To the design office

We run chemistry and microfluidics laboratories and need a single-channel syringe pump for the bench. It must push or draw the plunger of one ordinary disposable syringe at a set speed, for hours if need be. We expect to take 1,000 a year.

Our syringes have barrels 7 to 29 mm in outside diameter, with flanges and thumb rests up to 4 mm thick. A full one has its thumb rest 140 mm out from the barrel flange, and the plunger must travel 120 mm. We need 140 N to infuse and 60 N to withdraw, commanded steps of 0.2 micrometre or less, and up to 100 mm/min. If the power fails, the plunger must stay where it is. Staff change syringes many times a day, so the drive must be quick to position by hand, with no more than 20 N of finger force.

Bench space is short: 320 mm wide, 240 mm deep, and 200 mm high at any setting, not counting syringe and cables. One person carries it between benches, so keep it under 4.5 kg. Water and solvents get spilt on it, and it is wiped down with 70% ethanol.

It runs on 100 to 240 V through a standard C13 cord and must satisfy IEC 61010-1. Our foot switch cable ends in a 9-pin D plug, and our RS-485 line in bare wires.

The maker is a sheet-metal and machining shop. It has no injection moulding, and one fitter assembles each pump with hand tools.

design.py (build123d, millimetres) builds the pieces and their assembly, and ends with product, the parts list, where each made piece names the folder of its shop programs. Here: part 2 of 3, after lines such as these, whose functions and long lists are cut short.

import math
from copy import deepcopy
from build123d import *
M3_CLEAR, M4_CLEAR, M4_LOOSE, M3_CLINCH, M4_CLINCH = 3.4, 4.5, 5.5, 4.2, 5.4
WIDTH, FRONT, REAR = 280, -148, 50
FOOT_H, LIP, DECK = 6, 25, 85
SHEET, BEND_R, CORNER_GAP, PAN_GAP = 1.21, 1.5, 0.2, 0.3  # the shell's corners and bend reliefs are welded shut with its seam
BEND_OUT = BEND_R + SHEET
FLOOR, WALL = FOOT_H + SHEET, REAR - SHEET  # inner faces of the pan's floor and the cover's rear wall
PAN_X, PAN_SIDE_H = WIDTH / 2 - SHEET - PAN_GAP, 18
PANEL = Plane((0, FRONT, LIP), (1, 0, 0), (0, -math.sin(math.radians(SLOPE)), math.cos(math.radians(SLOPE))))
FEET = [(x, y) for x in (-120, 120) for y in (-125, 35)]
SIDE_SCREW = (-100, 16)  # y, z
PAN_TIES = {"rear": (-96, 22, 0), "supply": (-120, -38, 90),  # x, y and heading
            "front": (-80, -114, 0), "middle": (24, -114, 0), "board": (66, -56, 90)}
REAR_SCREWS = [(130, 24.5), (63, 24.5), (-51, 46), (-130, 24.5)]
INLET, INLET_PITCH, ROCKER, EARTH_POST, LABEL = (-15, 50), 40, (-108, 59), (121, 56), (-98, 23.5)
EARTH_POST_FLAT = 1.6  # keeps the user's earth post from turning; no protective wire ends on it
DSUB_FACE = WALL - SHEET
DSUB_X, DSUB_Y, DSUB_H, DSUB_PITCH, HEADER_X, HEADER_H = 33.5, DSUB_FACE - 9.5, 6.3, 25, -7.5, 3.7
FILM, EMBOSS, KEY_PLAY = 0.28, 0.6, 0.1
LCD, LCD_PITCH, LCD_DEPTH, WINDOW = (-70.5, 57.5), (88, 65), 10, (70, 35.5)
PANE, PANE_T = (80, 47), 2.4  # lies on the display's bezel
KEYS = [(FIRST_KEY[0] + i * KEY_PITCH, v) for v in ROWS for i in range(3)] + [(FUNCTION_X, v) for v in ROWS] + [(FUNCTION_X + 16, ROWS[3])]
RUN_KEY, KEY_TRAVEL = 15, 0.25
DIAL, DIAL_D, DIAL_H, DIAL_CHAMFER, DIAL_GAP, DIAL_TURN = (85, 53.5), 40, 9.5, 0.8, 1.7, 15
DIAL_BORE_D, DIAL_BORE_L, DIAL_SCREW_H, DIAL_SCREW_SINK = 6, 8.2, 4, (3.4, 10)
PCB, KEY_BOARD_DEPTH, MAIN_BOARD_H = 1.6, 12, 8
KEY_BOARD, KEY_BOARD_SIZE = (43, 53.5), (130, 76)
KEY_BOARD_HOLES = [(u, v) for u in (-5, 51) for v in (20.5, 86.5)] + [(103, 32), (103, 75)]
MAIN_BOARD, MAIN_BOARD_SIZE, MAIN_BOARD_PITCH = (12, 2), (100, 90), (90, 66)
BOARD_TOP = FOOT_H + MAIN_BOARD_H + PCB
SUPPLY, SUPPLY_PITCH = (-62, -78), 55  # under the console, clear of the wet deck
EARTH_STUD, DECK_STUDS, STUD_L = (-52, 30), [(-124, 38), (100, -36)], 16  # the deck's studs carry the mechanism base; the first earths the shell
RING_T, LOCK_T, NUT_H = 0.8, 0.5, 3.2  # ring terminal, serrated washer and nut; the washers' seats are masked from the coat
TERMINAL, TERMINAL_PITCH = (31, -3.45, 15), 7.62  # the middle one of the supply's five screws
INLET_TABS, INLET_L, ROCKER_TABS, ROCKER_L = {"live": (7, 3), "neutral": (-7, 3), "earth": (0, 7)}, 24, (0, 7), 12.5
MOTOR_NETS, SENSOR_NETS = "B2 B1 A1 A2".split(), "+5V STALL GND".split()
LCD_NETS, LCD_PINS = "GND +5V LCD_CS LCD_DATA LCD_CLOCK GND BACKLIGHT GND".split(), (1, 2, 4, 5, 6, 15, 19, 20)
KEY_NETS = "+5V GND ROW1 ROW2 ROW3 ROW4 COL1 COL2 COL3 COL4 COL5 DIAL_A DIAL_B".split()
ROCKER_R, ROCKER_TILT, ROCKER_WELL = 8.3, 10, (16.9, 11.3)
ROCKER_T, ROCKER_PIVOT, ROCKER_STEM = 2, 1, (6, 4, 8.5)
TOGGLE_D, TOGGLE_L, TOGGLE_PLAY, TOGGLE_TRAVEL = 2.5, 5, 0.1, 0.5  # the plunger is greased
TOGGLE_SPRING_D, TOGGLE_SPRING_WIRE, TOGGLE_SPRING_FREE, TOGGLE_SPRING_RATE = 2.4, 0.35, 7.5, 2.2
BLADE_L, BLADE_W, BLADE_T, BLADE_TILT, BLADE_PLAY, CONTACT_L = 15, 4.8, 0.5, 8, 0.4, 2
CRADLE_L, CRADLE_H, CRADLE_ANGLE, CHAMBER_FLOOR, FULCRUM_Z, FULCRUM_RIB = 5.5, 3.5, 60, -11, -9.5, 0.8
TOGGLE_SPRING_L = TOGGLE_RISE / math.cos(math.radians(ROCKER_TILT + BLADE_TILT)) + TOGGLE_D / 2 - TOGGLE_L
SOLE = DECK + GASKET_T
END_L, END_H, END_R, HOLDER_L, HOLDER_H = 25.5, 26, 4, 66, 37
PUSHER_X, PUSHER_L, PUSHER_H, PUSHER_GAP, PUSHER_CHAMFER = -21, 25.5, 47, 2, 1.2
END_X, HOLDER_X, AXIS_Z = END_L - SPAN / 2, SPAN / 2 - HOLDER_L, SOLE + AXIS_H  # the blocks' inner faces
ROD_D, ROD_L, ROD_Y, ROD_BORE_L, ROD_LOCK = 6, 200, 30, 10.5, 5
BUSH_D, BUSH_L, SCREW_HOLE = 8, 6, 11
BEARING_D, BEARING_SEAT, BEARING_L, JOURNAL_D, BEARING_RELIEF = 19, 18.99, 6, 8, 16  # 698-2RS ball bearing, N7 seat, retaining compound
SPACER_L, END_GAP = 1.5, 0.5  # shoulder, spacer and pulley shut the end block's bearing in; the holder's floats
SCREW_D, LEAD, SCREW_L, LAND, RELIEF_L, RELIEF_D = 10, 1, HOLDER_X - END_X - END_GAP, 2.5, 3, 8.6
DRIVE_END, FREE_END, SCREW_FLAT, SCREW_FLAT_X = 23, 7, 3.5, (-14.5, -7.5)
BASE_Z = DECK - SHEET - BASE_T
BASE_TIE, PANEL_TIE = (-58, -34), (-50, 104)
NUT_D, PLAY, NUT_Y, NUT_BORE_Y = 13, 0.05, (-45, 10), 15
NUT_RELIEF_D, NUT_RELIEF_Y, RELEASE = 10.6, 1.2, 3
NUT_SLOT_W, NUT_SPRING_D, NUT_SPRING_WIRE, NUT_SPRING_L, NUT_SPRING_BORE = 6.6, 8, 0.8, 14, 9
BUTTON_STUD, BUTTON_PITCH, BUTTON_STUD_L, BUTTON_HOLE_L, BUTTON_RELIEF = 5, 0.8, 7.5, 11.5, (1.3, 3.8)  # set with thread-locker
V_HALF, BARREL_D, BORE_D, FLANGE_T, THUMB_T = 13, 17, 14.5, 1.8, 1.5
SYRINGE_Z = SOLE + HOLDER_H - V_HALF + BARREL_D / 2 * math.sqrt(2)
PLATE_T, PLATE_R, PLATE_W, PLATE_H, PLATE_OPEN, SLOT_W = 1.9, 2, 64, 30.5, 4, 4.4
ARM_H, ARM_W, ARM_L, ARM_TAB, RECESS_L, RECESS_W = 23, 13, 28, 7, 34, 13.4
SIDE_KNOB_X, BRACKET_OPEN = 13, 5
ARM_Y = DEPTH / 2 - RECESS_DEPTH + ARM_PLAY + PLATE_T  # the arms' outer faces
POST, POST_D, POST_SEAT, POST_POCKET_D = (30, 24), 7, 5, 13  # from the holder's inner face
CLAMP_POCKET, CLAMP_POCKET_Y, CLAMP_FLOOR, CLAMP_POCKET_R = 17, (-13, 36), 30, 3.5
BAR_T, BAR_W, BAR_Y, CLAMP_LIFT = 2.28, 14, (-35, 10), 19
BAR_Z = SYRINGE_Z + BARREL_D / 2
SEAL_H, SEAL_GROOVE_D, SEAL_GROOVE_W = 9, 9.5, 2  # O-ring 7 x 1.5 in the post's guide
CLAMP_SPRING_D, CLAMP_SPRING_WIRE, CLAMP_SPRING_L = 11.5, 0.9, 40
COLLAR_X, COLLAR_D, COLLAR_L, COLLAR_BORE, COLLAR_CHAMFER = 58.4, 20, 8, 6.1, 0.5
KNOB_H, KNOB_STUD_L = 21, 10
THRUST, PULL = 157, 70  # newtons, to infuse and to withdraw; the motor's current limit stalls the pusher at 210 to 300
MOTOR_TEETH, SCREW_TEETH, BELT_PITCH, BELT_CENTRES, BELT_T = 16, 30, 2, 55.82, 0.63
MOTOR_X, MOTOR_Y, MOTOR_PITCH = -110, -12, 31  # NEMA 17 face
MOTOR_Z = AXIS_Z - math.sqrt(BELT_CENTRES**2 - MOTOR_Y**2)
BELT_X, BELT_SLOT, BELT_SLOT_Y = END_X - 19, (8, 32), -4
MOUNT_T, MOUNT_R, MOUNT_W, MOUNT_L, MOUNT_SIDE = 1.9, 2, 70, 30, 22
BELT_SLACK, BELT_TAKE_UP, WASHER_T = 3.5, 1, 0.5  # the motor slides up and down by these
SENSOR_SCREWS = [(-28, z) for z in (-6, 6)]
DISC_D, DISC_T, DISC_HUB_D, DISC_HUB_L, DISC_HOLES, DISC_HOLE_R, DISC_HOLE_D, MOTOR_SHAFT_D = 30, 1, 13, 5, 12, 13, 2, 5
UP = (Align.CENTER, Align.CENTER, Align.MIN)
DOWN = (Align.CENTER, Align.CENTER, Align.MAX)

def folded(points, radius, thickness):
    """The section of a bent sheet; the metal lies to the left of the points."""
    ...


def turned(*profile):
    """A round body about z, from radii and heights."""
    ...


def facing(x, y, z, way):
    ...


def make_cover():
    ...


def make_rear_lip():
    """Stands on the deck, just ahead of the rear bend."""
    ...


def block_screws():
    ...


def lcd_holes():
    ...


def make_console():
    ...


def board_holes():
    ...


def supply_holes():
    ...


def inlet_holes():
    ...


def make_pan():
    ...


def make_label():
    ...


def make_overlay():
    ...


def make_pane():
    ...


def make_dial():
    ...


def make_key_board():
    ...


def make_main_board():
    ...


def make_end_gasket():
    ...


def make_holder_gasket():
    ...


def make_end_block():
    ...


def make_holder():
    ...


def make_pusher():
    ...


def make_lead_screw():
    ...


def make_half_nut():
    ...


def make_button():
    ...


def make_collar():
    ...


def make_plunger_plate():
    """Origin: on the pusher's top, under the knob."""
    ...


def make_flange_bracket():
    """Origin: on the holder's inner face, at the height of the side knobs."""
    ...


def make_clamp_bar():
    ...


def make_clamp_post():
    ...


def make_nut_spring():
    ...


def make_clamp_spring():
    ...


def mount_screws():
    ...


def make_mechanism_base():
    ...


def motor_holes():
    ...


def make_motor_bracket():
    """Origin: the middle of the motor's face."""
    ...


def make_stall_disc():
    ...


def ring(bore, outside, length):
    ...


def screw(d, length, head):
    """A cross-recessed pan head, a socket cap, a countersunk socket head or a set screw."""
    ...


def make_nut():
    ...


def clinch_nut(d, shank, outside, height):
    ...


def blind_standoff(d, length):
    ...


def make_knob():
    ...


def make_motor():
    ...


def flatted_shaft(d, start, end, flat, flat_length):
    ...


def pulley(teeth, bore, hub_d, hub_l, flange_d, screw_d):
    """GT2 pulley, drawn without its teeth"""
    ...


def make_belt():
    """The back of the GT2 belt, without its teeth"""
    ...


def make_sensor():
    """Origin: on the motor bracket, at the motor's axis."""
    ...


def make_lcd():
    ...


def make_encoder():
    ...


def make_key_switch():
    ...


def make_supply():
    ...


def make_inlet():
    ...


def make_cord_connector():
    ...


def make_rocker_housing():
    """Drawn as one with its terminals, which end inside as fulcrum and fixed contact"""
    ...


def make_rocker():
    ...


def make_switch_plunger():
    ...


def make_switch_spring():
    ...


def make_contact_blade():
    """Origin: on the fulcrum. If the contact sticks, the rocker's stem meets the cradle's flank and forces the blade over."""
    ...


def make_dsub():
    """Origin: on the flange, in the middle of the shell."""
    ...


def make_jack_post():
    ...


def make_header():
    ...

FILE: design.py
def make_terminal_plug():
    with BuildPart() as plug:
        Box(11.6, 5.44, 6.5, align=DOWN)
        with Locations((0, 0.6, 0)):
            Box(21.8, 6.2, 9, align=UP)
        with Locations((0, -1.8, 1.5)):
            Box(12.2, 11, 8.5, align=UP)
        with Locations((0, 0.6, 9)), GridLocations(17.2, 0, 2, 1):
            Hole(1.7, 4)
        with Locations((0, -4.2, 10)), GridLocations(3.81, 0, 3, 1):
            Box(2.6, 3.4, 6, align=DOWN, mode=Mode.SUBTRACT)
        with Locations(*[facing(x, 3.7, 5.5, (0, 1, 0)) for x in (-3.81, 0, 3.81)]):
            Hole(1.3, 2)
    return plug.part


def make_earth_post():
    with BuildPart() as post:
        add(turned((0, -11), (2, -11), (2, 0), (5.5, 0), (5.5, 3), (3, 3), (3, 5), (4.5, 5), (4.5, 16), (3.7, 17), (2, 17), (2, 5), (0, 5)))
        with Locations((0, 0, 7)), PolarLocations(4.7, 18):
            Cylinder(0.5, 10, align=UP, mode=Mode.SUBTRACT)
        with Locations((0, EARTH_POST_FLAT + 1, 0)):
            Box(4, 2, 11, align=DOWN, mode=Mode.SUBTRACT)
    return post.part


def make_tag():
    with BuildPart() as tag:
        Cylinder(3.5, 0.3, align=UP)
        with BuildSketch(Plane.XZ):
            add(folded([(0, 0), (6.5, 0), (12.5, 6)], 1, 0.3))
        extrude(amount=1.75, both=True)
        Hole(2.15)
        with Locations(facing(11, 0, 4.5, (-1, 0, 1))):
            Cylinder(0.9, 2, mode=Mode.SUBTRACT)
    return tag.part


def make_tie_mount():
    with BuildPart() as mount:
        Box(13, 13, 1.2, align=UP)
        Box(7, 6, 4, align=UP)
        with Locations((0, 0, 1.2)):
            Box(3.5, 6, 1.6, align=UP, mode=Mode.SUBTRACT)
    return mount.part


BARREL_L, PLUNGER_L, PISTON_L, HUB_X, HUB_L, NEEDLE_L = 79.5, 87, 6, 85, 18, 36  # 10 ml syringe
LUER_L, LUER_TIP, LUER_TAPER, LUER_IN = 8, 3.96, 0.06, 5.5  # ISO 80369-7 Luer slip


def luer(x):
    """The radius of the Luer cone, x from the barrel's flange."""
    return (LUER_TIP + LUER_TAPER * (HUB_X + LUER_IN - x)) / 2


def make_barrel():
    tip, r = HUB_X + LUER_IN, BARREL_D / 2
    with BuildPart() as barrel:
        add(turned((BORE_D / 2, 0), (r, 0), (r, BARREL_L), (luer(tip - LUER_L), tip - LUER_L), (luer(tip), tip), (1, tip),
                   (1, BARREL_L + 1.5), (BORE_D / 2, BARREL_L - 0.5)))
        with BuildSketch():
            Ellipse(16, 10)
            Circle(BORE_D / 2, mode=Mode.SUBTRACT)
        extrude(amount=-FLANGE_T)
    return barrel.part


def make_plunger():
    with BuildPart() as plunger:
        Cylinder(9, THUMB_T, align=UP)
        with BuildSketch(Plane.XZ, Plane.YZ):
            rib = [(4.5, 1), (6.8, 19), (6.8, PLUNGER_L - 16), (3.5, PLUNGER_L - 13), (6.8, PLUNGER_L - 10), (6.8, PLUNGER_L)]
            Polygon(*rib, *[(-r, z) for r, z in rib[::-1]], align=None)
        extrude(amount=0.6, both=True)
        with Locations((0, 0, PLUNGER_L)):
            Cylinder(7, 1.2, align=DOWN)
    return plunger.part


def make_hub():
    with BuildPart() as hub:
        add(turned((luer(HUB_X), 0), (3.8, 0), (3.8, 1), (3.1, 1), (2.9, 9), (1.5, HUB_L), (0.6, HUB_L), (0.6, 9), (luer(HUB_X + 8), 8)))
    return hub.part


if __name__ == "__main__":
    X, Y, Z = Vector(1, 0, 0), Vector(0, 1, 0), Vector(0, 0, 1)
    middle, post_x, plunger_x = PUSHER_X + PUSHER_L / 2, HOLDER_X + POST[0], PUSHER_X + PUSHER_L
    panel = PANEL.location

    def along(x, y, z, way=1, turn=Z):
        """z runs along the lead screw."""
        return Plane((x, y, z), turn, X * way).location

    def rear(x, z, y=REAR):
        """z points out of the rear wall, y up."""
        return Plane((x, y, z), -X, Y).location

    def behind(u, v, depth):
        return panel * Pos(u, v, -depth) * Rot(180, 0, 0)

    def radial(r, z):
        return Pos(r, 0, z) * Rot(0, 90, 0)

    knob_places = [Pos(middle, 0, SOLE + PUSHER_H + PLATE_T), *[facing(HOLDER_X + SIDE_KNOB_X, s * ARM_Y, SOLE + ARM_H, Y * s) for s in (-1, 1)],
                   Pos(post_x, POST[1], BAR_Z + BAR_T)]
    bearing_places = [along(END_X, 0, AXIS_Z, -1), along(HOLDER_X, 0, AXIS_Z)]
    screw_pulley, motor_pulley = along(BELT_X + 11.5, 0, AXIS_Z, -1, -Z), along(BELT_X + 10.5, MOTOR_Y, MOTOR_Z, -1, -Z)
    disc_place, collar_place = along(MOTOR_X - 7.3, MOTOR_Y, MOTOR_Z, -1, -Z), along(COLLAR_X, -ROD_Y, AXIS_Z, 1, -Y)
    dial_place = panel * Pos(*DIAL, DIAL_GAP) * Rot(0, 0, DIAL_TURN)
    encoder_place = panel * Pos(*DIAL, 6.5 - KEY_BOARD_DEPTH)
    rocker_place = Plane((ROCKER[0], REAR, ROCKER[1]), X, Y).location
    rocker_pivot = rocker_place * Pos(0, 0, ROCKER_PIVOT) * Rot(0, ROCKER_TILT, 0)
    toggle_place, blade_place = rocker_pivot * Pos(0, 0, -TOGGLE_SPRING_L), rocker_place * Pos(0, 0, FULCRUM_Z) * Rot(0, -BLADE_TILT, 0)
    supply_place = Pos(*SUPPLY, FLOOR) * Rot(0, 0, 180)
    tie_places = [Plane((*BASE_TIE, BASE_Z), X, -Z).location, behind(*PANEL_TIE, SHEET)]
    pan_stud, shell_stud, base_stud = Pos(*EARTH_STUD, FLOOR), *[facing(x, y, BASE_Z, -Z) for x, y in DECK_STUDS]
    inlet_ring = pan_stud * Pos(0, 0, LOCK_T)  # alone under its nut; the two onward rings lie on that
    supply_ring, shell_ring = [inlet_ring * Pos(0, 0, LOCK_T + NUT_H + n * RING_T) for n in (1, 2)]
    deck_ring = shell_stud * Pos(0, 0, LOCK_T + NUT_H)
    nut_places = [shell_stud, base_stud, facing(EARTH_POST[0], WALL, EARTH_POST[1], -Y),
                  *[place * Pos(0, 0, RING_T) for place in (inlet_ring, shell_ring, deck_ring)]]
    pan_m3, pan_m4, cap_m3, cap_m4 = screw(3, 6, "pan"), screw(4, 6, "pan"), screw(3, 6, "cap"), screw(4, 14, "cap")
    clinch_m3, clinch_m4, nut, washer = clinch_nut(3, M3_CLINCH, 6.3, 1.5), clinch_nut(4, M4_CLINCH, 7.9, 2), make_nut(), ring(4.3, 8, LOCK_T)
    key_switch, knob = make_key_switch(), make_knob()
    foot = turned((1.65, 0), (6, 0), (5, -FOOT_H), (3.4, -FOOT_H), (3.4, -2.2), (1.65, -2.2))

    assembly = Compound(children=[
        Pos() * make_cover(),  # Cover-1
        Pos(0, REAR - BEND_OUT - SHEET / 2, DECK) * make_rear_lip(),  # Rear lip-1
        Pos() * make_console(),  # Console-1
        Pos() * make_pan(),  # Pan-1
        rear(*LABEL, WALL) * make_label(),  # Label-1
        *[Pos(x, y, FOOT_H) * foot for x, y in FEET],  # Foot
        *[facing(x, y, FOOT_H - 2.2, -Z) * pan_m3 for x, y in FEET],  # Foot screw
        *[Pos(x, y, FLOOR) * clinch_m3 for x, y in FEET],  # Small clinch nut
        *[facing(x, WALL - SHEET, z, -Y) * clinch_m3 for x, z in inlet_holes()],  # Small clinch nut
        *[along(MOTOR_X, MOTOR_Y + y, MOTOR_Z + z) * clinch_m3 for y, z in SENSOR_SCREWS],  # Small clinch nut
        *[facing(x, WALL - SHEET, z, -Y) * clinch_m4 for x, z in REAR_SCREWS],  # Clinch nut
        *[facing(s * (PAN_X - SHEET), *SIDE_SCREW, -X * s) * clinch_m4 for s in (-1, 1)],  # Clinch nut
        *[rear(x, z) * pan_m4 for x, z in REAR_SCREWS],  # Case screw
        *[facing(s * WIDTH / 2, *SIDE_SCREW, X * s) * pan_m4 for s in (-1, 1)],  # Case screw

        panel * make_overlay(),  # Keypad overlay-1
        panel * Pos(*LCD, -PANE_T) * make_pane(),  # Pane-1
        *[behind(u, v, 0) * blind_standoff(2.5, LCD_DEPTH) for u, v in lcd_holes()],  # Display standoff
        panel * Pos(*LCD, -LCD_DEPTH) * make_lcd(),  # Display module-1
        panel * Pos(*LCD, -LCD_DEPTH) * Box(72, 40, 7.3, align=UP),  # Display screen-1
        *[behind(u, v, LCD_DEPTH + PCB) * screw(2.5, 6, "pan") for u, v in lcd_holes()],  # Display screw
        *[behind(u, v, 0) * blind_standoff(3, KEY_BOARD_DEPTH) for u, v in KEY_BOARD_HOLES],  # Panel standoff
        panel * Pos(*KEY_BOARD, -KEY_BOARD_DEPTH - PCB) * make_key_board(),  # Key board-1
        *[behind(u, v, KEY_BOARD_DEPTH + PCB) * pan_m3 for u, v in KEY_BOARD_HOLES],  # Panel screw
        *[panel * Pos(*key, -KEY_BOARD_DEPTH) * key_switch for key in KEYS],  # Key switch
        *[panel * Pos(*key, EMBOSS - KEY_PLAY) * Cylinder(1.75, 11, align=DOWN) for key in KEYS],  # Key stem
        encoder_place * make_encoder(),  # Encoder-1
        encoder_place * Rot(0, 0, 90 + DIAL_TURN) * flatted_shaft(6, -2.4, 15, 1.5, 7),  # Encoder shaft-1
        dial_place * make_dial(),  # Dial-1
        dial_place * Rot(0, 0, 90) * radial(7.5, DIAL_SCREW_H) * screw(3, 6, "set"),  # Dial screw-1

        Pos(0, 0, BASE_Z) * make_mechanism_base(),  # Mechanism base-1
        Pos(0, 0, DECK) * make_end_gasket(),  # End gasket-1
        Pos(0, 0, DECK) * make_holder_gasket(),  # Holder gasket-1
        Pos(END_X, 0, SOLE) * make_end_block(),  # End block-1
        Pos(HOLDER_X, 0, SOLE) * make_holder(),  # Holder-1
        *[facing(x, y, BASE_Z, -Z) * cap_m4 for x, y in block_screws()],  # Block screw
        *[along((END_X + HOLDER_X) / 2, y, AXIS_Z) * Cylinder(ROD_D / 2, ROD_L) for y in (-ROD_Y, ROD_Y)],  # Guide rod
        *[facing(x, y, AXIS_Z - ROD_D / 2 - 6, -Z) * screw(4, 6, "set") for x in (END_X - ROD_LOCK, HOLDER_X + ROD_LOCK) for y in (-ROD_Y, ROD_Y)],  # Rod screw
        *[place * ring(11.9, BEARING_D, BEARING_L) for place in bearing_places],  # Bearing outer ring
        *[place * ring(JOURNAL_D, 11.5, BEARING_L) for place in bearing_places],  # Bearing inner ring
        along(END_X, 0, AXIS_Z, 1, -Z) * make_lead_screw(),  # Lead screw-1
        along(END_X - BEARING_L, 0, AXIS_Z, -1) * ring(JOURNAL_D + 0.1, 11, SPACER_L),  # Pulley spacer-1
        screw_pulley * pulley(SCREW_TEETH, JOURNAL_D, 16, 7, 22, 4),  # Screw pulley-1
        screw_pulley * radial(SCREW_FLAT + 4, 3.5) * screw(4, 4, "set"),  # Screw pulley screw-1
        Plane((BELT_X, 0, AXIS_Z), (0, MOTOR_Y, MOTOR_Z - AXIS_Z), X).location * make_belt(),  # Belt-1
        Pos(MOTOR_X, MOTOR_Y, MOTOR_Z) * make_motor_bracket(),  # Motor bracket-1
        *[facing(x, y, BASE_Z - MOUNT_T, -Z) * screw(4, 6, "cap") for x, y in mount_screws()],  # Bracket screw
        along(MOTOR_X, MOTOR_Y, MOTOR_Z, -1) * make_motor(),  # Motor-1
        along(MOTOR_X, MOTOR_Y, MOTOR_Z, -1, -Z) * flatted_shaft(MOTOR_SHAFT_D, -6.8, 24, 2, 15),  # Motor shaft-1
        *[along(MOTOR_X - MOUNT_T, MOTOR_Y + y, MOTOR_Z + z, -1) * ring(3.2, 7, WASHER_T) for y, z in motor_holes()],  # Motor washer
        *[along(MOTOR_X - MOUNT_T - WASHER_T, MOTOR_Y + y, MOTOR_Z + z, -1) * cap_m3 for y, z in motor_holes()],  # Motor screw
        motor_pulley * pulley(MOTOR_TEETH, MOTOR_SHAFT_D, 13, 6, 13, 3),  # Motor pulley-1
        motor_pulley * radial(6, 3) * screw(3, 4, "set"),  # Hub screw-1
        disc_place * make_stall_disc(),  # Stall disc-1
        disc_place * radial(6.5, -DISC_HUB_L / 2) * screw(3, 4, "set"),  # Hub screw-2
        along(MOTOR_X - MOUNT_T, MOTOR_Y, MOTOR_Z, -1, Y) * make_sensor(),  # Stall sensor-1
        *[along(MOTOR_X - MOUNT_T - 2.5, MOTOR_Y + y, MOTOR_Z + z, -1) * cap_m3 for y, z in SENSOR_SCREWS],  # Sensor screw

        Pos(middle, 0, SOLE) * make_pusher(),  # Pusher-1
        *[along(middle + s * PUSHER_L / 2, y, AXIS_Z, -s) * ring(ROD_D + 0.04, BUSH_D, BUSH_L) for s in (-1, 1) for y in (-ROD_Y, ROD_Y)],  # Bush
        Pos(middle, 0, AXIS_Z) * make_half_nut(),  # Half nut-1
        facing(middle, NUT_Y[0], AXIS_Z, -Y) * make_button(),  # Button-1
        facing(middle, NUT_Y[1], AXIS_Z, Y) * make_nut_spring(),  # Nut spring-1
        Pos(middle, 0, SOLE + PUSHER_H) * make_plunger_plate(),  # Plunger plate-1
        collar_place * make_collar(),  # Stop collar-1
        collar_place * radial(ROD_D / 2 + 6, COLLAR_L / 2) * screw(5, 6, "set"),  # Collar screw-1
        Pos(HOLDER_X, 0, SOLE + ARM_H) * make_flange_bracket(),  # Flange bracket-1
        Pos(post_x, POST[1], BAR_Z) * make_clamp_post(),  # Clamp post-1
        Pos(post_x, POST[1], BAR_Z) * make_clamp_bar(),  # Clamp bar-1
        Pos(post_x, POST[1], SOLE + POST_SEAT - CLAMP_SPRING_L) * make_clamp_spring(),  # Clamp spring-1
        Pos(post_x, POST[1], SOLE + SEAL_H) * Torus(4.25, 0.75),  # Post seal-1
        *[place * knob for place in knob_places],  # Knob

        supply_place * make_supply(),  # Power supply-1
        *[facing(x, y, FOOT_H, -Z) * screw(3, 3, "pan") for x, y in supply_holes()],  # Supply screw
        *[Pos(x, y, FOOT_H) * ring(3, M3_CLINCH, MAIN_BOARD_H) for x, y in board_holes()],  # Board standoff
        Pos(*MAIN_BOARD, BOARD_TOP - PCB) * make_main_board(),  # Main board-1
        *[Pos(x, y, BOARD_TOP) * pan_m3 for x, y in board_holes()],  # Board screw
        rear(DSUB_X, BOARD_TOP + DSUB_H, DSUB_FACE) * make_dsub(),  # D socket-1
        *[rear(DSUB_X + s * DSUB_PITCH / 2, BOARD_TOP + DSUB_H, WALL) * make_jack_post() for s in (-1, 1)],  # Jack post
        rear(HEADER_X, BOARD_TOP + HEADER_H, WALL) * make_header(),  # Terminal header-1
        rear(HEADER_X, BOARD_TOP + HEADER_H, WALL) * make_terminal_plug(),  # Terminal plug-1
        rear(*INLET, WALL) * make_inlet(),  # Inlet-1
        *[rear(x, z, WALL + 3) * screw(3, 8, "sunk") for x, z in inlet_holes()],  # Inlet screw
        rear(INLET[0], INLET[1] + 5, WALL + 3) * make_cord_connector(),  # Cord connector-1
        rocker_place * make_rocker_housing(),  # Mains switch-1
        rocker_pivot * make_rocker(),  # Rocker-1
        toggle_place * make_switch_spring(),  # Switch spring-1
        toggle_place * make_switch_plunger(),  # Switch plunger-1
        blade_place * make_contact_blade(),  # Contact blade-1
        rear(*EARTH_POST) * Rot(0, 0, -70) * make_tag(),  # Earth tag-1
        rear(*EARTH_POST, REAR + 0.3) * make_earth_post(),  # Earth post-1
        *[place * Cylinder(2, STUD_L, align=UP) for place in (Pos(*EARTH_STUD, FOOT_H), *[facing(x, y, DECK, -Z) for x, y in DECK_STUDS])],  # Earth stud
        *[place * washer for place in (*nut_places, pan_stud)],  # Earth washer
        *[place * Pos(0, 0, LOCK_T) * nut for place in nut_places],  # Earth nut
        *[place * make_tie_mount() for place in tie_places],  # Tie mount

        along(HOLDER_X, 0, SYRINGE_Z) * make_barrel(),  # Syringe barrel-1
        along(plunger_x, 0, SYRINGE_Z) * make_plunger(),  # Syringe plunger-1
        along(plunger_x + PLUNGER_L, 0, SYRINGE_Z) * turned((0, 0), (BORE_D / 2, 0), (BORE_D / 2, PISTON_L - 2), (0, PISTON_L)),  # Syringe piston-1
        along(HOLDER_X + HUB_X, 0, SYRINGE_Z) * make_hub(),  # Needle hub-1
        along(HOLDER_X + HUB_X + 10, 0, SYRINGE_Z) * ring(0.8, 1.2, NEEDLE_L + HUB_L - 10),  # Needle-1
    ])

    def copies(name, *numbers):
        return [f"{name}-{n}" for n in numbers]

    def put(names, way=None, travel=20, **more):
        step = {"put": [names] if isinstance(names, str) else names, **more}
        return step if way is None else {**step, "from": list(way), "travel": travel}

    def earthing(n, way):
        return [put(f"Earth washer-{n}", way), put(f"Earth nut-{n}", way)]

    def made(folder, material, finish):
        return {"folder": folder, "material": material, "finish": finish}

    def unit(name, material, finish, grams, **more):
        return {"bought": name, "material": material, "finish": finish, "grams": grams, **more}

    def thread(d, pitch, start, end, male=False):
        return {"male": male, "d": d, "pitch": pitch, "from": list(start), "to": list(end)}

    def act(name, joint, grip, at, by, curve, hold="Cover-1"):
        return {"act": name, "joint": joint, "from": curve[0][0], "to": curve[-1][0], "grip": grip, "at": list(at), "hold": hold, "by": by,
                "curve": curve, "source": "worked"}

    def end(on, by, at, out, **more):
        return {"on": on, "by": by, "at": list(at), "out": list(out), **{key: list(v) if isinstance(v, Vector) else v for key, v in more.items()}}

    def plug(ref, board="Main board-1"):
        return {"board": board, "ref": ref}

    def spade(on, place):
        return end(on, "spade 4.8", place.position - Y, -Y)

    def ring_end(on, place, out, after):
        return end(on, "ring M4", place.position, out, row=Plane(place).z_dir, after=after)

    def terminal(n):
        """The supply's screws from back to front: live, neutral, earth, minus, plus."""
        return end("Power supply-1", "ring M3", (supply_place * Pos(TERMINAL) * Pos(0, (n - 2) * TERMINAL_PITCH)).position, -X, row=Z)

    def lcd_pin(n):
        return PANEL.from_local_coords((LCD[0] - 40 + (n - 1) * 2.54, LCD[1] + LCD_PITCH[1] / 2, -LCD_DEPTH - PCB))

    def tie(n):
        return {"tie": f"Tie mount-{n}", "at": list((tie_places[n - 1] * Pos(0, 0, 6.8)).position), "along": [1, 0, 0]}

    def pan_tie(name, height):
        x, y, heading = PAN_TIES[name]
        return {"tie": "Pan-1", "at": [x, y, FLOOR + height], "along": list(X.rotate(Axis.Z, heading))}

    def loom(nets, near, far, size, colours, amps, pins=None):
        return [[net, f"{near}.{i + 1}", f"{far}.{pins[i] if pins else i + 1}", f"{size} {colours.split()[i % len(colours.split())]}", amps]
                for i, net in enumerate(nets)]

    def knob_joint(name, on, place):
        return {"name": name, "type": "screw", "on": on, "moves": name, "at": list(place.position), "axis": list(Plane(place).z_dir),
                "pitch": 0.7, "range": [0, 13 * 360], "comes_out": True}

    CREAM, BLACK, N = "#ece8d2 paint", "black anodised", PANEL.z_dir
    MOTOR, LCD_UNIT = "hybrid stepper, size 17, 40 long, 1.8 deg, 1.7 A, 1.6 ohm, 0.42 N m", "blue dot-matrix display 128 x 64, serial, 5 V 0.4 W, board 93 x 70"
    ENCODER, SWITCH = "incremental encoder, 11 mm size, 20 detents, 7 mm bush, flatted 6 mm shaft", "click switch, 6 mm square, 12.5 high, 1.6 N"
    BEARING = "ball bearing 698-2RS, 8 x 19 x 6, sealed and greased"
    ROCKER_UNIT = ("snap-in mains rocker, 1 pole, 250 V 6 A, 3 N, for a 19.2 x 13 cut-out; "
                   f"toggle spring {TOGGLE_SPRING_RATE} N/mm, free length {TOGGLE_SPRING_FREE}")
    SYRINGE, NEEDLE = "disposable syringe 10 ml, Luer slip", "blunt dispensing needle 18 G x 36, Luer hub"
    back, forward = END_X - PUSHER_X, COLLAR_X - plunger_x
    stroke = HOLDER_X + BARREL_L + 1.5 - plunger_x - PLUNGER_L - PISTON_L  # until the piston bottoms; the collar stops it just short
    turns, ratio, drop = 360 / LEAD, MOTOR_TEETH / SCREW_TEETH, SOLE + CLAMP_FLOOR - BAR_Z
    clamp_at, dial_at, knob_rim = [post_x, POST[1], BAR_Z], list(dial_place.position), (8.75, 0, 17)
    keys = {i + 1: list(PANEL.from_local_coords((*key, EMBOSS - KEY_PLAY))) for i, key in enumerate(KEYS)}

    product = {
        "name": "Single-channel laboratory syringe pump",
        "yearly": 1000,
        "pieces": {
            "Cover": made("cover", "steel DC01", CREAM),
            "Rear lip": made("rear_lip", "steel DC01", CREAM),
            "Console": made("console", "steel DC01", CREAM),
            "Pan": made("pan", "steel DC01", CREAM),
            "Label": made("label", "PET", "#d8dade plastic"),
            "Keypad overlay": {**made("overlay", "PET", "#161616 plastic"), "flexible": True},
            "Pane": made("pane", "PC", "clear"),
            "Dial": made("dial", "aluminium 6061-T6", BLACK),
            "Key board": made("key_board", "FR4", "green"),
            "Main board": made("main_board", "FR4", "green"),
            "Mechanism base": made("mechanism_base", "aluminium 5052-H32", "aluminium"),
            "End gasket": made("end_gasket", "aramid paper", "black"),
            "Holder gasket": made("holder_gasket", "aramid paper", "black"),
            "End block": made("end_block", "aluminium 6061-T6", BLACK),
            "Holder": made("holder", "aluminium 6061-T6", BLACK),
            "Pusher": made("pusher", "aluminium 6061-T6", BLACK),
            "Lead screw": made("lead_screw", "stainless steel 303", "stainless steel"),
            "Half nut": {**made("half_nut", "brass C360", "brass"),
                         "threads": [thread(BUTTON_STUD, BUTTON_PITCH, (0, NUT_Y[0], 0), (0, NUT_Y[0] + BUTTON_HOLE_L, 0))]},
            "Button": {**made("button", "brass C360", "brass"), "threads": [thread(BUTTON_STUD, BUTTON_PITCH, (0, 0, -BUTTON_RELIEF[0]), (0, 0, -BUTTON_STUD_L), True)]},
            "Nut spring": made("nut_spring", "stainless steel 304", "stainless steel"),
            "Plunger plate": made("plunger_plate", "stainless steel 304", "stainless steel"),
            "Flange bracket": made("flange_bracket", "stainless steel 304", "stainless steel"),
            "Clamp bar": made("clamp_bar", "stainless steel 304", "stainless steel"),
            "Clamp post": made("clamp_post", "stainless steel 303", "stainless steel"),
            "Clamp spring": made("clamp_spring", "stainless steel 304", "stainless steel"),
            "Stop collar": made("collar", "aluminium 6061-T6", "aluminium"),
            "Motor bracket": made("motor_bracket", "steel DC01", "zinc steel"),
            "Stall disc": made("stall_disc", "aluminium 6061-T6", BLACK),

            "Foot": unit("rubber foot 12 x 6, screw hole M3, 3 kg", "rubber", "black rubber", 0.9),
            **{name: {"bought": size} for name, size in {
                "Foot screw": "ISO7045 M3x6", "Panel screw": "ISO7045 M3x6", "Board screw": "ISO7045 M3x6", "Case screw": "ISO7045 M4x6",
                "Display screw": "ISO7045 M2.5x6", "Supply screw": "ISO7045 M3x3",
                "Block screw": "ISO4762 M4x14", "Bracket screw": "ISO4762 M4x6", "Motor screw": "ISO4762 M3x6", "Sensor screw": "ISO4762 M3x6",
                "Dial screw": "ISO4026 M3x6", "Rod screw": "ISO4026 M4x6", "Collar screw": "ISO4026 M5x6",
                "Screw pulley screw": "ISO4026 M4x4", "Hub screw": "ISO4026 M3x4", "Motor washer": "ISO7089 M3",
                "Small clinch nut": "CLINCH M3", "Clinch nut": "CLINCH M4", "Board standoff": "STANDOFF M3x8", "Earth stud": "STUD M4x16",
                "Earth nut": "ISO4032 M4"}.items()},
            "Bearing outer ring": unit(BEARING, "bearing steel 100Cr6", "steel", 5),
            "Bearing inner ring": unit(BEARING, "bearing steel 100Cr6", "steel", 2.2),
            "Post seal": {"bought": "ORING 7x1.5", "material": "rubber EPDM", "finish": "black rubber"},
            "Pulley spacer": unit("bearing spacer ring 8 x 11 x 1.5", "stainless steel 304", "stainless steel", 0.5),
            "Inlet screw": {"bought": "ISO10642 M3x8", "finish": "zinc steel"},
            "Earth washer": unit("serrated lock washer M4, DIN 6798 A, 4.3 x 8 x 0.5", "zinc steel", "zinc steel", 0.2),
            "Display standoff": unit("self-clinching blind standoff M2.5, 10 long", "zinc steel", CREAM, 0.8,
                                     threads=[thread(2.5, 0.45, (0, 0, LCD_DEPTH), (0, 0, LCD_DEPTH - 7))]),
            "Panel standoff": unit("self-clinching blind standoff M3, 12 long", "zinc steel", CREAM, 0.9,
                                   threads=[thread(3, 0.5, (0, 0, KEY_BOARD_DEPTH), (0, 0, KEY_BOARD_DEPTH - 7))]),
            "Display module": unit(LCD_UNIT, "glass-filled epoxy board", "black", 33),
            "Display screen": unit(LCD_UNIT, "glass and acrylic light guide", "#1414e6, lit", 36),
            "Key switch": unit(SWITCH, "pa66", "black plastic", 0.3),
            "Key stem": unit(SWITCH, "pa66", "black plastic", 0.1),
            "Encoder": unit(ENCODER, "zinc steel", "zinc steel", 4.5),
            "Encoder shaft": unit(ENCODER, "aluminium", "aluminium", 1.2),
            "Guide rod": unit("linear shaft 6 f7 x 200, hardened and chromed", "hardened shaft steel", "chrome", 44),
            "Bush": unit("wrapped composite bush 6 x 8 x 6", "mild steel strip with sintered bronze and PTFE lining", "tin-plated steel", 1),
            "Screw pulley": unit("timing pulley GT2, 30 teeth, 6 mm belt, bore 8", "aluminium 6061", "aluminium", 9,
                                 threads=[thread(4, 0.7, (4, 0, 3.5), (8, 0, 3.5))]),
            "Motor pulley": unit("timing pulley GT2, 16 teeth, 6 mm belt, bore 5", "aluminium 6061", "aluminium", 3.3,
                                 threads=[thread(3, 0.5, (2.5, 0, 3), (6.5, 0, 3))]),
            "Belt": unit("timing belt round-tooth 2 mm, 6 wide, endless, 158 long, 79 teeth", "rubber", "black rubber", 1.2, flexible=True),
            "Motor": unit(MOTOR, "laminated steel", "black paint", 276, threads=[thread(3, 0.5, (x, y, 0), (x, y, -4.5)) for x, y in motor_holes()]),
            "Motor shaft": unit(MOTOR, "stainless steel 303", "ground steel", 4.1),
            "Stall sensor": unit("slotted optical sensor 5 V 0.1 W, 4 mm slot, with three leads", "PC", "black plastic", 3),
            "Knob": unit("fluted clamping knob 18, phenolic head on an M4x10 stud", "stainless steel 303", "black plastic", 5,  # the stud's material
                         threads=[thread(4, 0.7, (0, 0, 0), (0, 0, -KNOB_STUD_L), True)]),
            "Power supply": unit("enclosed power supply 24 V 25 W, 1.1 A, 78 x 51 x 28, input 100 to 240 V", "aluminium", "aluminium", 170,
                                 threads=[thread(3, 0.5, (s * SUPPLY_PITCH / 2, 0, 0), (s * SUPPLY_PITCH / 2, 0, 2)) for s in (-1, 1)]),
            "D socket": unit("D-sub socket, 9-pin, right-angle, with M3 inserts", "zinc steel", "nickel", 8,
                             threads=[thread(3, 0.5, (s * DSUB_PITCH / 2, 0, 0), (s * DSUB_PITCH / 2, 0, -6)) for s in (-1, 1)]),
            "Jack post": unit("D-sub jack post, 4-40 socket, M3 x 5 stud", "brass, nickel-plated", "nickel", 0.9,
                              threads=[thread(3, 0.5, (0, 0, 0), (0, 0, -5), True)]),
            "Terminal header": unit("pluggable terminal header 3.81, 3 poles, right-angle, threaded flange", "pa66", "#4fae45 plastic", 2),
            "Terminal plug": unit("pluggable terminal plug 3.81, 3 poles, screw flange", "pa66", "#4fae45 plastic", 4),  # empty, for the user's RS-485 cable
            "Inlet": unit("IEC appliance inlet C14, 10 A, with fuse T 1 A, screwed, 4.8 mm tabs", "pa6", "black plastic", 18),
            "Cord connector": unit("mains cord 3 x 0.75 with moulded C13 connector, 10 A 250 V", "PVC", "black plastic", 30),
            "Mains switch": unit(ROCKER_UNIT, "pa66", "black plastic", 2.8),
            "Rocker": unit(ROCKER_UNIT, "pa66", "black plastic", 0.9),
            "Switch spring": unit(ROCKER_UNIT, "spring steel", "steel", 0.05),
            "Switch plunger": unit(ROCKER_UNIT, "pa66", "white plastic", 0.03),
            "Contact blade": unit(ROCKER_UNIT, "brass, silver-plated", "silver", 0.4),
            "Earth tag": unit("brass earth lug for an M4 stud", "brass", "brass", 0.15),
            "Earth post": unit("all-metal earth terminal, knurled cap, flatted M4 stud", "brass, nickel-plated", "nickel", 9,
                               threads=[thread(4, 0.7, (0, 0, 0), (0, 0, -11), True)]),
            "Tie mount": unit("self-adhesive cable tie mount 13 x 13", "pa66", "white plastic", 0.4),
            "Syringe barrel": unit(SYRINGE, "PP medical", "clear", 5, prop=True),
            "Syringe plunger": unit(SYRINGE, "PP medical", "white plastic", 3, prop=True),
            "Syringe piston": unit(SYRINGE, "silicone", "black rubber", 0.8, prop=True),
            "Needle hub": unit(NEEDLE, "PP medical", "#2fc7a4 plastic", 0.2, prop=True),
            "Needle": unit(NEEDLE, "stainless steel 304", "stainless steel", 0.2, prop=True),
        },
        "bodies": {
            "frame": ["Cover-1"],
            "motor": ["Motor shaft-1", "Motor pulley-1", "Stall disc-1", *copies("Hub screw", 1, 2)],
            "screw": ["Lead screw-1", "Pulley spacer-1", "Screw pulley-1", "Screw pulley screw-1", *copies("Bearing inner ring", 1, 2)],
            "pusher": ["Pusher-1", *copies("Bush", 1, 2, 3, 4), "Nut spring-1"],
            "button": ["Half nut-1", "Button-1"],
            "plate": ["Plunger plate-1"],
            "plate knob": ["Knob-1"],
            "front knob": ["Knob-2"],
            "rear knob": ["Knob-3"],
            "bracket": ["Flange bracket-1"],
            "clamp": ["Clamp post-1", "Clamp bar-1", "Knob-4"],
            "collar": ["Stop collar-1"],
            "collar screw": ["Collar screw-1"],
            "dial": ["Dial-1", "Dial screw-1", "Encoder shaft-1"],
            "rocker": ["Rocker-1", "Switch spring-1"],
            "switch plunger": ["Switch plunger-1"],
            "contact blade": ["Contact blade-1"],
            **{f"key {n}": [f"Key stem-{n}"] for n in keys},
            "syringe": ["Syringe barrel-1", "Needle hub-1", "Needle-1"],
            "plunger": ["Syringe plunger-1", "Syringe piston-1"],
        },
        "joins": [
            ["Console-1", "Cover-1", "weld"],  # TIG, ground flush before coating
            ["Rear lip-1", "Cover-1", "weld"],  # all along its foot, so that nothing seeps under it
            # Console, cover and pan get their self-clinching parts before coating, with the threads masked
            *[[copy, "Console-1", "press"] for copy in copies("Display standoff", 1, 2, 3, 4) + copies("Panel standoff", *range(1, 7))],
            *[[copy, "Pan-1", "press"] for copy in copies("Small clinch nut", *range(1, 7)) + copies("Clinch nut", *range(1, 7))
              + copies("Board standoff", 1, 2, 3, 4) + ["Earth stud-1"]],
            *[[copy, "Motor bracket-1", "press"] for copy in copies("Small clinch nut", 7, 8)], *[[copy, "Cover-1", "press"] for copy in copies("Earth stud", 2, 3)],
            *[[copy, "Pusher-1", "press"] for copy in copies("Bush", 1, 2, 3, 4)],
            ["Bearing outer ring-1", "End block-1", "press"], ["Bearing outer ring-2", "Holder-1", "press"], ["Clamp bar-1", "Clamp post-1", "press"],
            ["Keypad overlay-1", "Console-1", "glue"], ["Pane-1", "Keypad overlay-1", "glue"], ["Label-1", "Pan-1", "glue"],
            ["Tie mount-1", "Mechanism base-1", "glue"], ["Tie mount-2", "Console-1", "glue"],
            ["Encoder-1", "Key board-1", "solder"], *[[f"Key switch-{n}", "Key board-1", "solder"] for n in keys],
            ["D socket-1", "Main board-1", "solder"], ["Terminal header-1", "Main board-1", "solder"],
            ["Terminal plug-1", "Terminal header-1", "press"], ["Cord connector-1", "Inlet-1", "press"],  # both are plugged in, and come out by hand
            ["Mains switch-1", "Cover-1", "snap"], ["Needle hub-1", "Syringe barrel-1", "press"],
        ],
        "joints": [
            {"name": "motor", "type": "hinge", "on": "frame", "moves": "motor", "at": [MOTOR_X, MOTOR_Y, MOTOR_Z], "axis": [-1, 0, 0],
             "range": [back * turns / ratio, forward * turns / ratio]},
            {"name": "screw", "type": "hinge", "on": "frame", "moves": "screw", "at": [0, 0, AXIS_Z], "axis": [-1, 0, 0]},
            {"name": "pusher", "type": "slide", "on": "frame", "moves": "pusher", "at": [middle, 0, AXIS_Z], "axis": [1, 0, 0], "range": [back, forward]},

            {"name": "button", "type": "slide", "on": "pusher", "moves": "button", "at": [middle, NUT_Y[0], AXIS_Z], "axis": [0, 1, 0], "range": [0, RELEASE]},
            knob_joint("plate knob", "pusher", knob_places[0]),
            {"name": "plate", "type": "slide", "on": "pusher", "moves": "plate", "at": list(knob_places[0].position), "axis": [1, 0, 0],
             "range": [-THUMB_T, PLATE_OPEN], "after": {"plate knob": 360}, "holds_by": ["Knob-1", "Plunger plate-1"]},
            {"name": "collar screw", "type": "screw", "on": "collar", "moves": "collar screw", "at": [COLLAR_X + COLLAR_L / 2, -ROD_Y, AXIS_Z],
             "axis": [0, -1, 0], "pitch": 0.8, "range": [0, 10 * 360], "comes_out": True},
            {"name": "collar", "type": "slide", "on": "frame", "moves": "collar", "at": [COLLAR_X, -ROD_Y, AXIS_Z], "axis": [1, 0, 0],
             "range": [back - forward, HOLDER_X - COLLAR_X - COLLAR_L], "after": {"collar screw": 180, "motor": back * turns / ratio},
             "holds_by": ["Collar screw-1", "Guide rod-1"]},
            knob_joint("front knob", "frame", knob_places[1]),
            knob_joint("rear knob", "frame", knob_places[2]),
            {"name": "bracket", "type": "slide", "on": "frame", "moves": "bracket", "at": [HOLDER_X, 0, SOLE + ARM_H], "axis": [1, 0, 0],
             "range": [-BRACKET_OPEN, FLANGE_T], "after": {"front knob": 360, "rear knob": 360},
             "holds_by": ["Knob-2", "Flange bracket-1"]},
            {"name": "clamp", "type": "turn-slide", "on": "frame", "moves": "clamp", "at": clamp_at, "axis": [0, 0, 1],
             "range": {"slide": [drop, CLAMP_LIFT], "turn": [-180, 180]}},
            {"name": "syringe", "type": "slide", "on": "frame", "moves": "syringe", "at": [HOLDER_X, 0, SYRINGE_Z], "axis": [0, 0, 1],
             "range": [0, 45], "loose": True, "after": {"plate knob": 360, "front knob": 360, "rear knob": 360, "clamp.slide": 5, "clamp.turn": 90}},
            {"name": "plunger", "type": "slide", "on": "syringe", "moves": "plunger", "at": [HOLDER_X, 0, SYRINGE_Z], "axis": [1, 0, 0],
             "range": [-15, stroke], "holds_by": ["Syringe piston-1", "Syringe barrel-1"]},
            {"name": "dial", "type": "hinge", "on": "frame", "moves": "dial", "at": dial_at, "axis": list(N), "holds_by": ["Encoder shaft-1", "Encoder-1"]},
            {"name": "rocker", "type": "hinge", "on": "frame", "moves": "rocker", "at": list(rocker_pivot.position), "axis": [0, 0, 1],
             "range": [0, 2 * ROCKER_TILT], "holds_by": ["Switch plunger-1", "Contact blade-1"]},
            {"name": "switch plunger", "type": "slide", "on": "rocker", "moves": "switch plunger", "at": list(toggle_place.position),
             "axis": list(Plane(toggle_place).z_dir), "range": [0, TOGGLE_TRAVEL]},
            {"name": "contact blade", "type": "hinge", "on": "frame", "moves": "contact blade", "at": list(blade_place.position), "axis": [0, 0, -1],
             "range": [0, 2 * BLADE_TILT]},
            *[{"name": f"key {n}", "type": "slide", "on": "frame", "moves": f"key {n}", "at": at, "axis": list(-N), "range": [0, KEY_TRAVEL],
               "holds_by": [f"Key stem-{n}", f"Key switch-{n}"]} for n, at in keys.items()],  # each switch's dome returns its stem
        ],
        "couples": [
            {"follows": "screw", "drive": "motor", "between": ["Screw pulley-1", "Motor pulley-1"], "belt": "Belt-1"},
            {"follows": "pusher", "drive": "screw", "ratio": LEAD / 360, "between": ["Half nut-1", "Lead screw-1"]},  # the button frees it
        ],
        "followers": [
            {"joint": "contact blade", "between": ["Contact blade-1", "Rocker-1"], "pushed": True},  # the plunger tips it just ahead of the stem
            {"joint": "switch plunger", "between": ["Switch plunger-1", "Contact blade-1"], "toward": -1},
        ],
        "stops": [
            {"joint": "pusher", "at": back, "between": ["Pusher-1", "End block-1"]},
            {"joint": "pusher", "at": forward, "between": ["Pusher-1", "Stop collar-1"]},
            {"joint": "button", "at": 0, "between": ["Half nut-1", "Lead screw-1"]},
            {"joint": "button", "at": RELEASE, "between": ["Button-1", "Pusher-1"]},
            {"joint": "clamp.slide", "at": CLAMP_LIFT, "between": ["Clamp post-1", "Holder-1"]},
            {"joint": "clamp.slide", "at": drop, "between": ["Clamp bar-1", "Holder-1"]},
            *[{"joint": "rocker", "at": at, "between": ["Rocker-1", "Mains switch-1"]} for at in (0, 2 * ROCKER_TILT)],
            *[{"joint": "contact blade", "at": at, "between": ["Contact blade-1", "Mains switch-1"]} for at in (0, 2 * BLADE_TILT)],
        ],
        "springs": [
            {"copy": "Nut spring-1", "from": ["pusher", [middle, NUT_Y[1] + NUT_SPRING_L, AXIS_Z]], "to": ["button", [middle, NUT_Y[1], AXIS_Z]]},
            {"copy": "Clamp spring-1", "from": ["frame", [post_x, POST[1], SOLE + POST_SEAT]], "to": ["clamp", [post_x, POST[1], SOLE + POST_SEAT - CLAMP_SPRING_L]]},
            {"copy": "Switch spring-1", "from": ["rocker", list(rocker_pivot.position)], "to": ["switch plunger", list(toggle_place.position)]},
        ],
        "order": [
            put("Cover-1"), put(copies("Earth stud", 2, 3), Z), put("Rear lip-1", Z),
            {"group": "console", "steps": [put("Console-1"), put(copies("Display standoff", 1, 2, 3, 4) + copies("Panel standoff", *range(1, 7)), N)]},
            put("@console", -Y, 30),
            put("Mechanism base-1", -Z, 90), *earthing(1, -Z), *earthing(2, -Z),
            {"group": "pusher", "steps": [
                put("Pusher-1"), put(copies("Bush", 1, 2), -X), put(copies("Bush", 3, 4), X),
                put("Nut spring-1", -Y, 80), put("Half nut-1", -Y, 70), put("Button-1", -Y),
                put(copies("Guide rod", 1, 2), X, 140), put("Lead screw-1", X, 150, aside={copy: [0, RELEASE, 0] for copy in ("Half nut-1", "Button-1")}),
                put("Stop collar-1", X, 30), put("Collar screw-1", -Y)]},
            {"group": "end block", "steps": [
                put("End block-1"), put("Pulley spacer-1", X), put(["Bearing outer ring-1", "Bearing inner ring-1"], X),
                {"group": "belt", "steps": [put("Screw pulley-1"), put("Belt-1", in_place="wound")]}, put("@belt", -Z, 30)]},  # looped on
            {"group": "holder", "steps": [
                put("Holder-1"), put(["Bearing outer ring-2", "Bearing inner ring-2"], -X),
                put("Post seal-1", -Z), put("Clamp spring-1", -Z), put("Clamp post-1", -Z, 90), put("Clamp bar-1", Z), put("Knob-4", Z),
                put("Flange bracket-1", -X, 40), put("Knob-2", -Y), put("Knob-3", Y)]},
            {"group": "mechanism", "steps": [
                put("@pusher"), put("@end block", -X, 40), put("@holder", X, 30),
                put([*copies("Rod screw", 1, 2, 3, 4), "Screw pulley screw-1"], -Z),
                put("Plunger plate-1", Z, 40), put("Knob-1", Z)]},
            put(["End gasket-1", "Holder gasket-1"], Z),
            put("@mechanism", Z, 60),
            put(copies("Block screw", *range(1, 9)), -Z),
            {"group": "motor", "steps": [
                put("Motor bracket-1"), put(copies("Small clinch nut", 7, 8), X),
                put(["Motor-1", "Motor shaft-1"], X, 30), put(copies("Motor washer", 1, 2, 3, 4), -X), put(copies("Motor screw", 1, 2, 3, 4), -X),
                put("Stall disc-1", -X, 30), put("Hub screw-2", -Z), put("Stall sensor-1", -Y), put(copies("Sensor screw", 1, 2), -X),
                put("Motor pulley-1", -X), put("Hub screw-1", -Z)]},
            put("@motor", path=[[0, 0, -0.1], [20, 0, 0], [0, 0, -80]]),  # with the motor at the top of its slots
            put([*copies("Bracket screw", 1, 2, 3, 4), "Tie mount-1"], -Z),
            put("Tie mount-2", -N, 8), put(["Display module-1", "Display screen-1"], -N),
            put(copies("Display screw", 1, 2, 3, 4), -N, 8),
            {"group": "keys", "steps": [put("Key board-1"), put(["Encoder-1", "Encoder shaft-1"], N),
                                        *[put([f"Key switch-{n}", f"Key stem-{n}"], N) for n in keys]]},
            put("@keys", -N, 25),
            put(copies("Panel screw", *range(1, 7)), -N, 8),
            put("Pane-1", N), put("Keypad overlay-1", N), put("Dial-1", N), put("Dial screw-1", Plane(dial_place).y_dir),
            put(["Mains switch-1", "Rocker-1", "Switch spring-1", "Switch plunger-1", "Contact blade-1"], Y, 30),
            put("Earth tag-1", Y), put("Earth post-1", Y), *earthing(3, -Y),
            {"group": "pan", "steps": [
                put("Pan-1"),
                put(copies("Small clinch nut", 1, 2, 3, 4), Z), put(copies("Small clinch nut", 5, 6) + copies("Clinch nut", 1, 2, 3, 4), -Y),
                put("Clinch nut-5", X), put("Clinch nut-6", -X), put([*copies("Board standoff", 1, 2, 3, 4), "Earth stud-1"], -Z),
                put(copies("Foot", 1, 2, 3, 4), -Z), put(copies("Foot screw", 1, 2, 3, 4), -Z), put("Label-1", Y),
                put("Earth washer-7", Z), put("Power supply-1", Z), put(copies("Supply screw", 1, 2), -Z),
                {"group": "controller", "steps": [put("Main board-1"), put(["D socket-1", "Terminal header-1"], Z)]},
                put("@controller", path=[[0, -8, 0], [0, 0, 70]]), put(copies("Jack post", 1, 2), Y), put(copies("Board screw", 1, 2, 3, 4), Z, 8),
                put("Inlet-1", Y, 40), put(copies("Inlet screw", 1, 2), Y), *earthing(4, Z), *earthing(5, Z)]},
            *earthing(6, -Z),  # the pan lies open at the shell's left edge while the looms are connected
            put("@pan", -Z, 80),
            put(copies("Case screw", 1, 2, 3, 4), Y), put("Case screw-5", -X), put("Case screw-6", X),
            put(["Terminal plug-1", "Cord connector-1"], Y),
            {"group": "syringe", "steps": [
                put(["Syringe barrel-1", "Syringe plunger-1", "Syringe piston-1"]), put(["Needle hub-1", "Needle-1"], X)]},
            put("@syringe", path=[[0, 0, CLAMP_LIFT - 0.5], [8, 0, 0], [0, -80, 0]],
                aside={copy: [0, 0, CLAMP_LIFT] for copy in ("Clamp post-1", "Clamp bar-1", "Knob-4")}),
        ],
        "harnesses": [
            {"name": "Mains", "after": "Inlet screw-2",
             "ends": {**{name: spade("Inlet-1", rear(*INLET, WALL) * Pos(*tab, -INLET_L)) for name, tab in INLET_TABS.items()},
                      **{name: spade("Mains switch-1", rocker_place * Pos(x, 0, -ROCKER_L)) for name, x in zip(("switch in", "switch out"), ROCKER_TABS)},
                      "L": terminal(0), "N": terminal(1), "FG": terminal(2),
                      "stud in": ring_end("Earth stud-1", inlet_ring, -Y, "Inlet screw-2"),
                      "stud to supply": ring_end("Earth stud-1", supply_ring, Vector(-1, -1, 0).normalized(), "Earth nut-4"),
                      "stud to shell": ring_end("Earth stud-1", shell_ring, -X, "Earth nut-4"),
                      "shell": ring_end("Earth stud-2", deck_ring, X, "Earth nut-5")},
             "holds": {"fork": {"at": [-38, 0, 48], "along": [1, 0, 0.5]}, "earths": {"at": [-82, 22, 13], "along": [1, 0, 0]},
                       "left": {"at": [-110, 22, 12], "along": [1, 0, 0]}, "switch": {"at": [-86, 28, 42], "along": [0, 0, 1]},
                       "rear": pan_tie("rear", 3.6), "supply": pan_tie("supply", 2.8)},
             "runs": [["live", 28, "fork"], ["neutral", 42, "fork"], ["earth", 36, "fork"], ["fork", 56, "stud in"],
                      ["stud to supply", 24, "earths"], ["stud to shell", 22, "earths"],
                      {"via": ["fork", 66, "earths", 14, "rear", 14, "left", 72, "supply"], "cover": "sleeve"},
                      ["supply", 36, "L"], ["supply", 42, "N"], ["supply", 50, "FG"],
                      {"via": ["left", 100, [-126, 28, 20], [-118, 38, 32], [-92, 34, 28], "switch"], "cover": "sleeve"},
                      ["switch", 46, [-98, 14, 54], "switch in"], ["switch", 38, [-92, 16, 56], "switch out"], ["switch", 58, "shell"]],
             "wires": [["L", "live.1", "switch in.1", "0.75 mm2 brown", 0.3], ["L switched", "switch out.1", "L.1", "0.75 mm2 brown", 0.3],
                       ["N", "neutral.1", "N.1", "0.75 mm2 blue", 0.3], ["PE", "earth.1", "stud in.1", "0.75 mm2 green-yellow"],
                       ["PE", "stud to supply.1", "FG.1", "0.75 mm2 green-yellow"], ["PE", "stud to shell.1", "shell.1", "0.75 mm2 green-yellow"]]},
            {"name": "24 V", "after": "Inlet screw-2",
             "ends": {"board": plug("J1"), "minus": terminal(3), "plus": terminal(4)},
             "holds": {"front": pan_tie("front", 1.8), "middle": pan_tie("middle", 1.8), "tie": pan_tie("board", 1.8)},
             "runs": [["minus", 76, "front"], ["plus", 64, "front"], {"via": ["front", 106, "middle", 84, "tie", 76, "board"], "cover": "twisted"}],
             "wires": [["+24V_IN", "board.1", "plus.1", "AWG22 red", 0.5], ["GND", "board.2", "minus.1", "AWG22 black", 0.5]]},
            {"name": "Motor and stall sensor", "after": "Bracket screw-4",  # this loom and the next two reach the pan when it lies open
             "ends": {"drive": plug("J3"), "sense": plug("J4"),
                      "motor": end("Motor-1", "lead", (MOTOR_X + 35, MOTOR_Y - 21.15, MOTOR_Z), -Y, row=Z, pitch=1.5),
                      "sensor": end("Stall sensor-1", "lead", (MOTOR_X - 10, MOTOR_Y - 23.5, MOTOR_Z), -Y, row=Z, pitch=1.3)},
             "holds": {"tie": tie(1)},
             "runs": [["motor", 60, "tie"], ["sensor", 100, [MOTOR_X, -54, MOTOR_Z + 12], "tie"],
                      {"via": ["tie", 250, [10, -34, 66], [52, -24, 54], [30, -14, 40], [-16, -14, 44], "drive"], "cover": "grey sleeve"},
                      {"via": ["tie", 260, [10, -26, 70], [58, -6, 56], [34, 10, 38], [-12, 6, 36], "sense"], "cover": "grey sleeve"}],
             "wires": loom(MOTOR_NETS, "drive", "motor", "AWG26", "red blue black green", 0.55) + loom(SENSOR_NETS, "sense", "sensor", "AWG26", "red white black", 0.02)},
            {"name": "Display", "after": "Display screw-4",
             "ends": {"board": plug("J7"), "display": end("Display module-1", "solder", lcd_pin(10), -N, row=X, pins={str(n): list(lcd_pin(n)) for n in LCD_PINS})},
             "holds": {"tie": tie(2)},
             "runs": [["display", 70, "tie"],
                      {"via": ["tie", 270, [-20, -50, 68], [-8, -64, 44], [-8, -96, 24], [16, -98, 14], [14, -62, 18], [2, -48, 44], "board"], "cover": "grey sleeve"}],
             "wires": loom(LCD_NETS, "board", "display", "AWG26", "black red yellow green blue black orange black", 0.06, LCD_PINS)},
            {"name": "Keys", "after": "Panel screw-6",
             "ends": {"board": plug("J8"), "keys": plug("J1", "Key board-1")},
             "runs": [{"via": ["keys", 360, [48, -80, 28], [92, -104, 18], [126, -76, 16], [122, -28, 18], [84, -32, 40], [44, -42, 52], "board"], "cover": "grey sleeve"}],
             "wires": loom(KEY_NETS, "board", "keys", "AWG26", "red black" + " grey" * 11, 0.01)},
            {"name": "Mains cord",
             "ends": {"inlet": end("Inlet-1", "C13", (INLET[0], WALL + 47, INLET[1] + 5), Y, drawn="Cord connector-1"),
                      "wall": {"by": "open", "at": [-100, 150, 3.5], "out": [1, -0.4, 0]}},  # the cord goes on to its wall plug
             "runs": [["inlet", 128, "wall"]],
             "cables": [{"kind": "3x0.75 mains cord", "d": 6.8, "from": "inlet", "to": "wall",
                         "cores": [["L", "1", "1", "brown", 0.3], ["N", "2", "2", "blue", 0.3], ["PE", "3", "3", "green-yellow", 0]]}]},
        ],
        "show": [
            {"light": True, "seconds": 0.5},
            {"move": {"dial": 180}, "seconds": 0.8},
            {"move": {f"key {RUN_KEY}": KEY_TRAVEL}, "seconds": 0.1},
            {"move": {f"key {RUN_KEY}": 0}, "seconds": 0.1},
            {"move": {"motor": 50 * turns / ratio, "plunger": 50}, "seconds": 3, "steady": True},  # pusher and plate carry the plunger
            {"move": {"motor": 0, "plunger": 0}, "seconds": 1.5, "steady": True},
        ],
        "spec": {
            "grams": 4000, "volts": 230, "watts": 20,
            "work": [{"drive": "motor", "by": "motor", "out": "pusher", "travel": 140, "newtons": THRUST, "rated": 136}],  # at the driver's 0.55 A
            "loads": [{"on": "Pusher-1", "newtons": THRUST, "way": [-1, 0, 0], "at": [plunger_x, 0, SYRINGE_Z]},
                      {"on": "Holder-1", "newtons": THRUST, "way": [1, 0, 0], "at": [HOLDER_X, 0, SOLE + HOLDER_H - V_HALF]},
                      {"on": "Plunger plate-1", "newtons": PULL, "way": [1, 0, 0], "at": [plunger_x + THUMB_T, -7, SYRINGE_Z - 5]},
                      {"on": "Flange bracket-1", "newtons": PULL, "way": [-1, 0, 0], "at": [HOLDER_X - FLANGE_T, -11, SYRINGE_Z - 3]}],
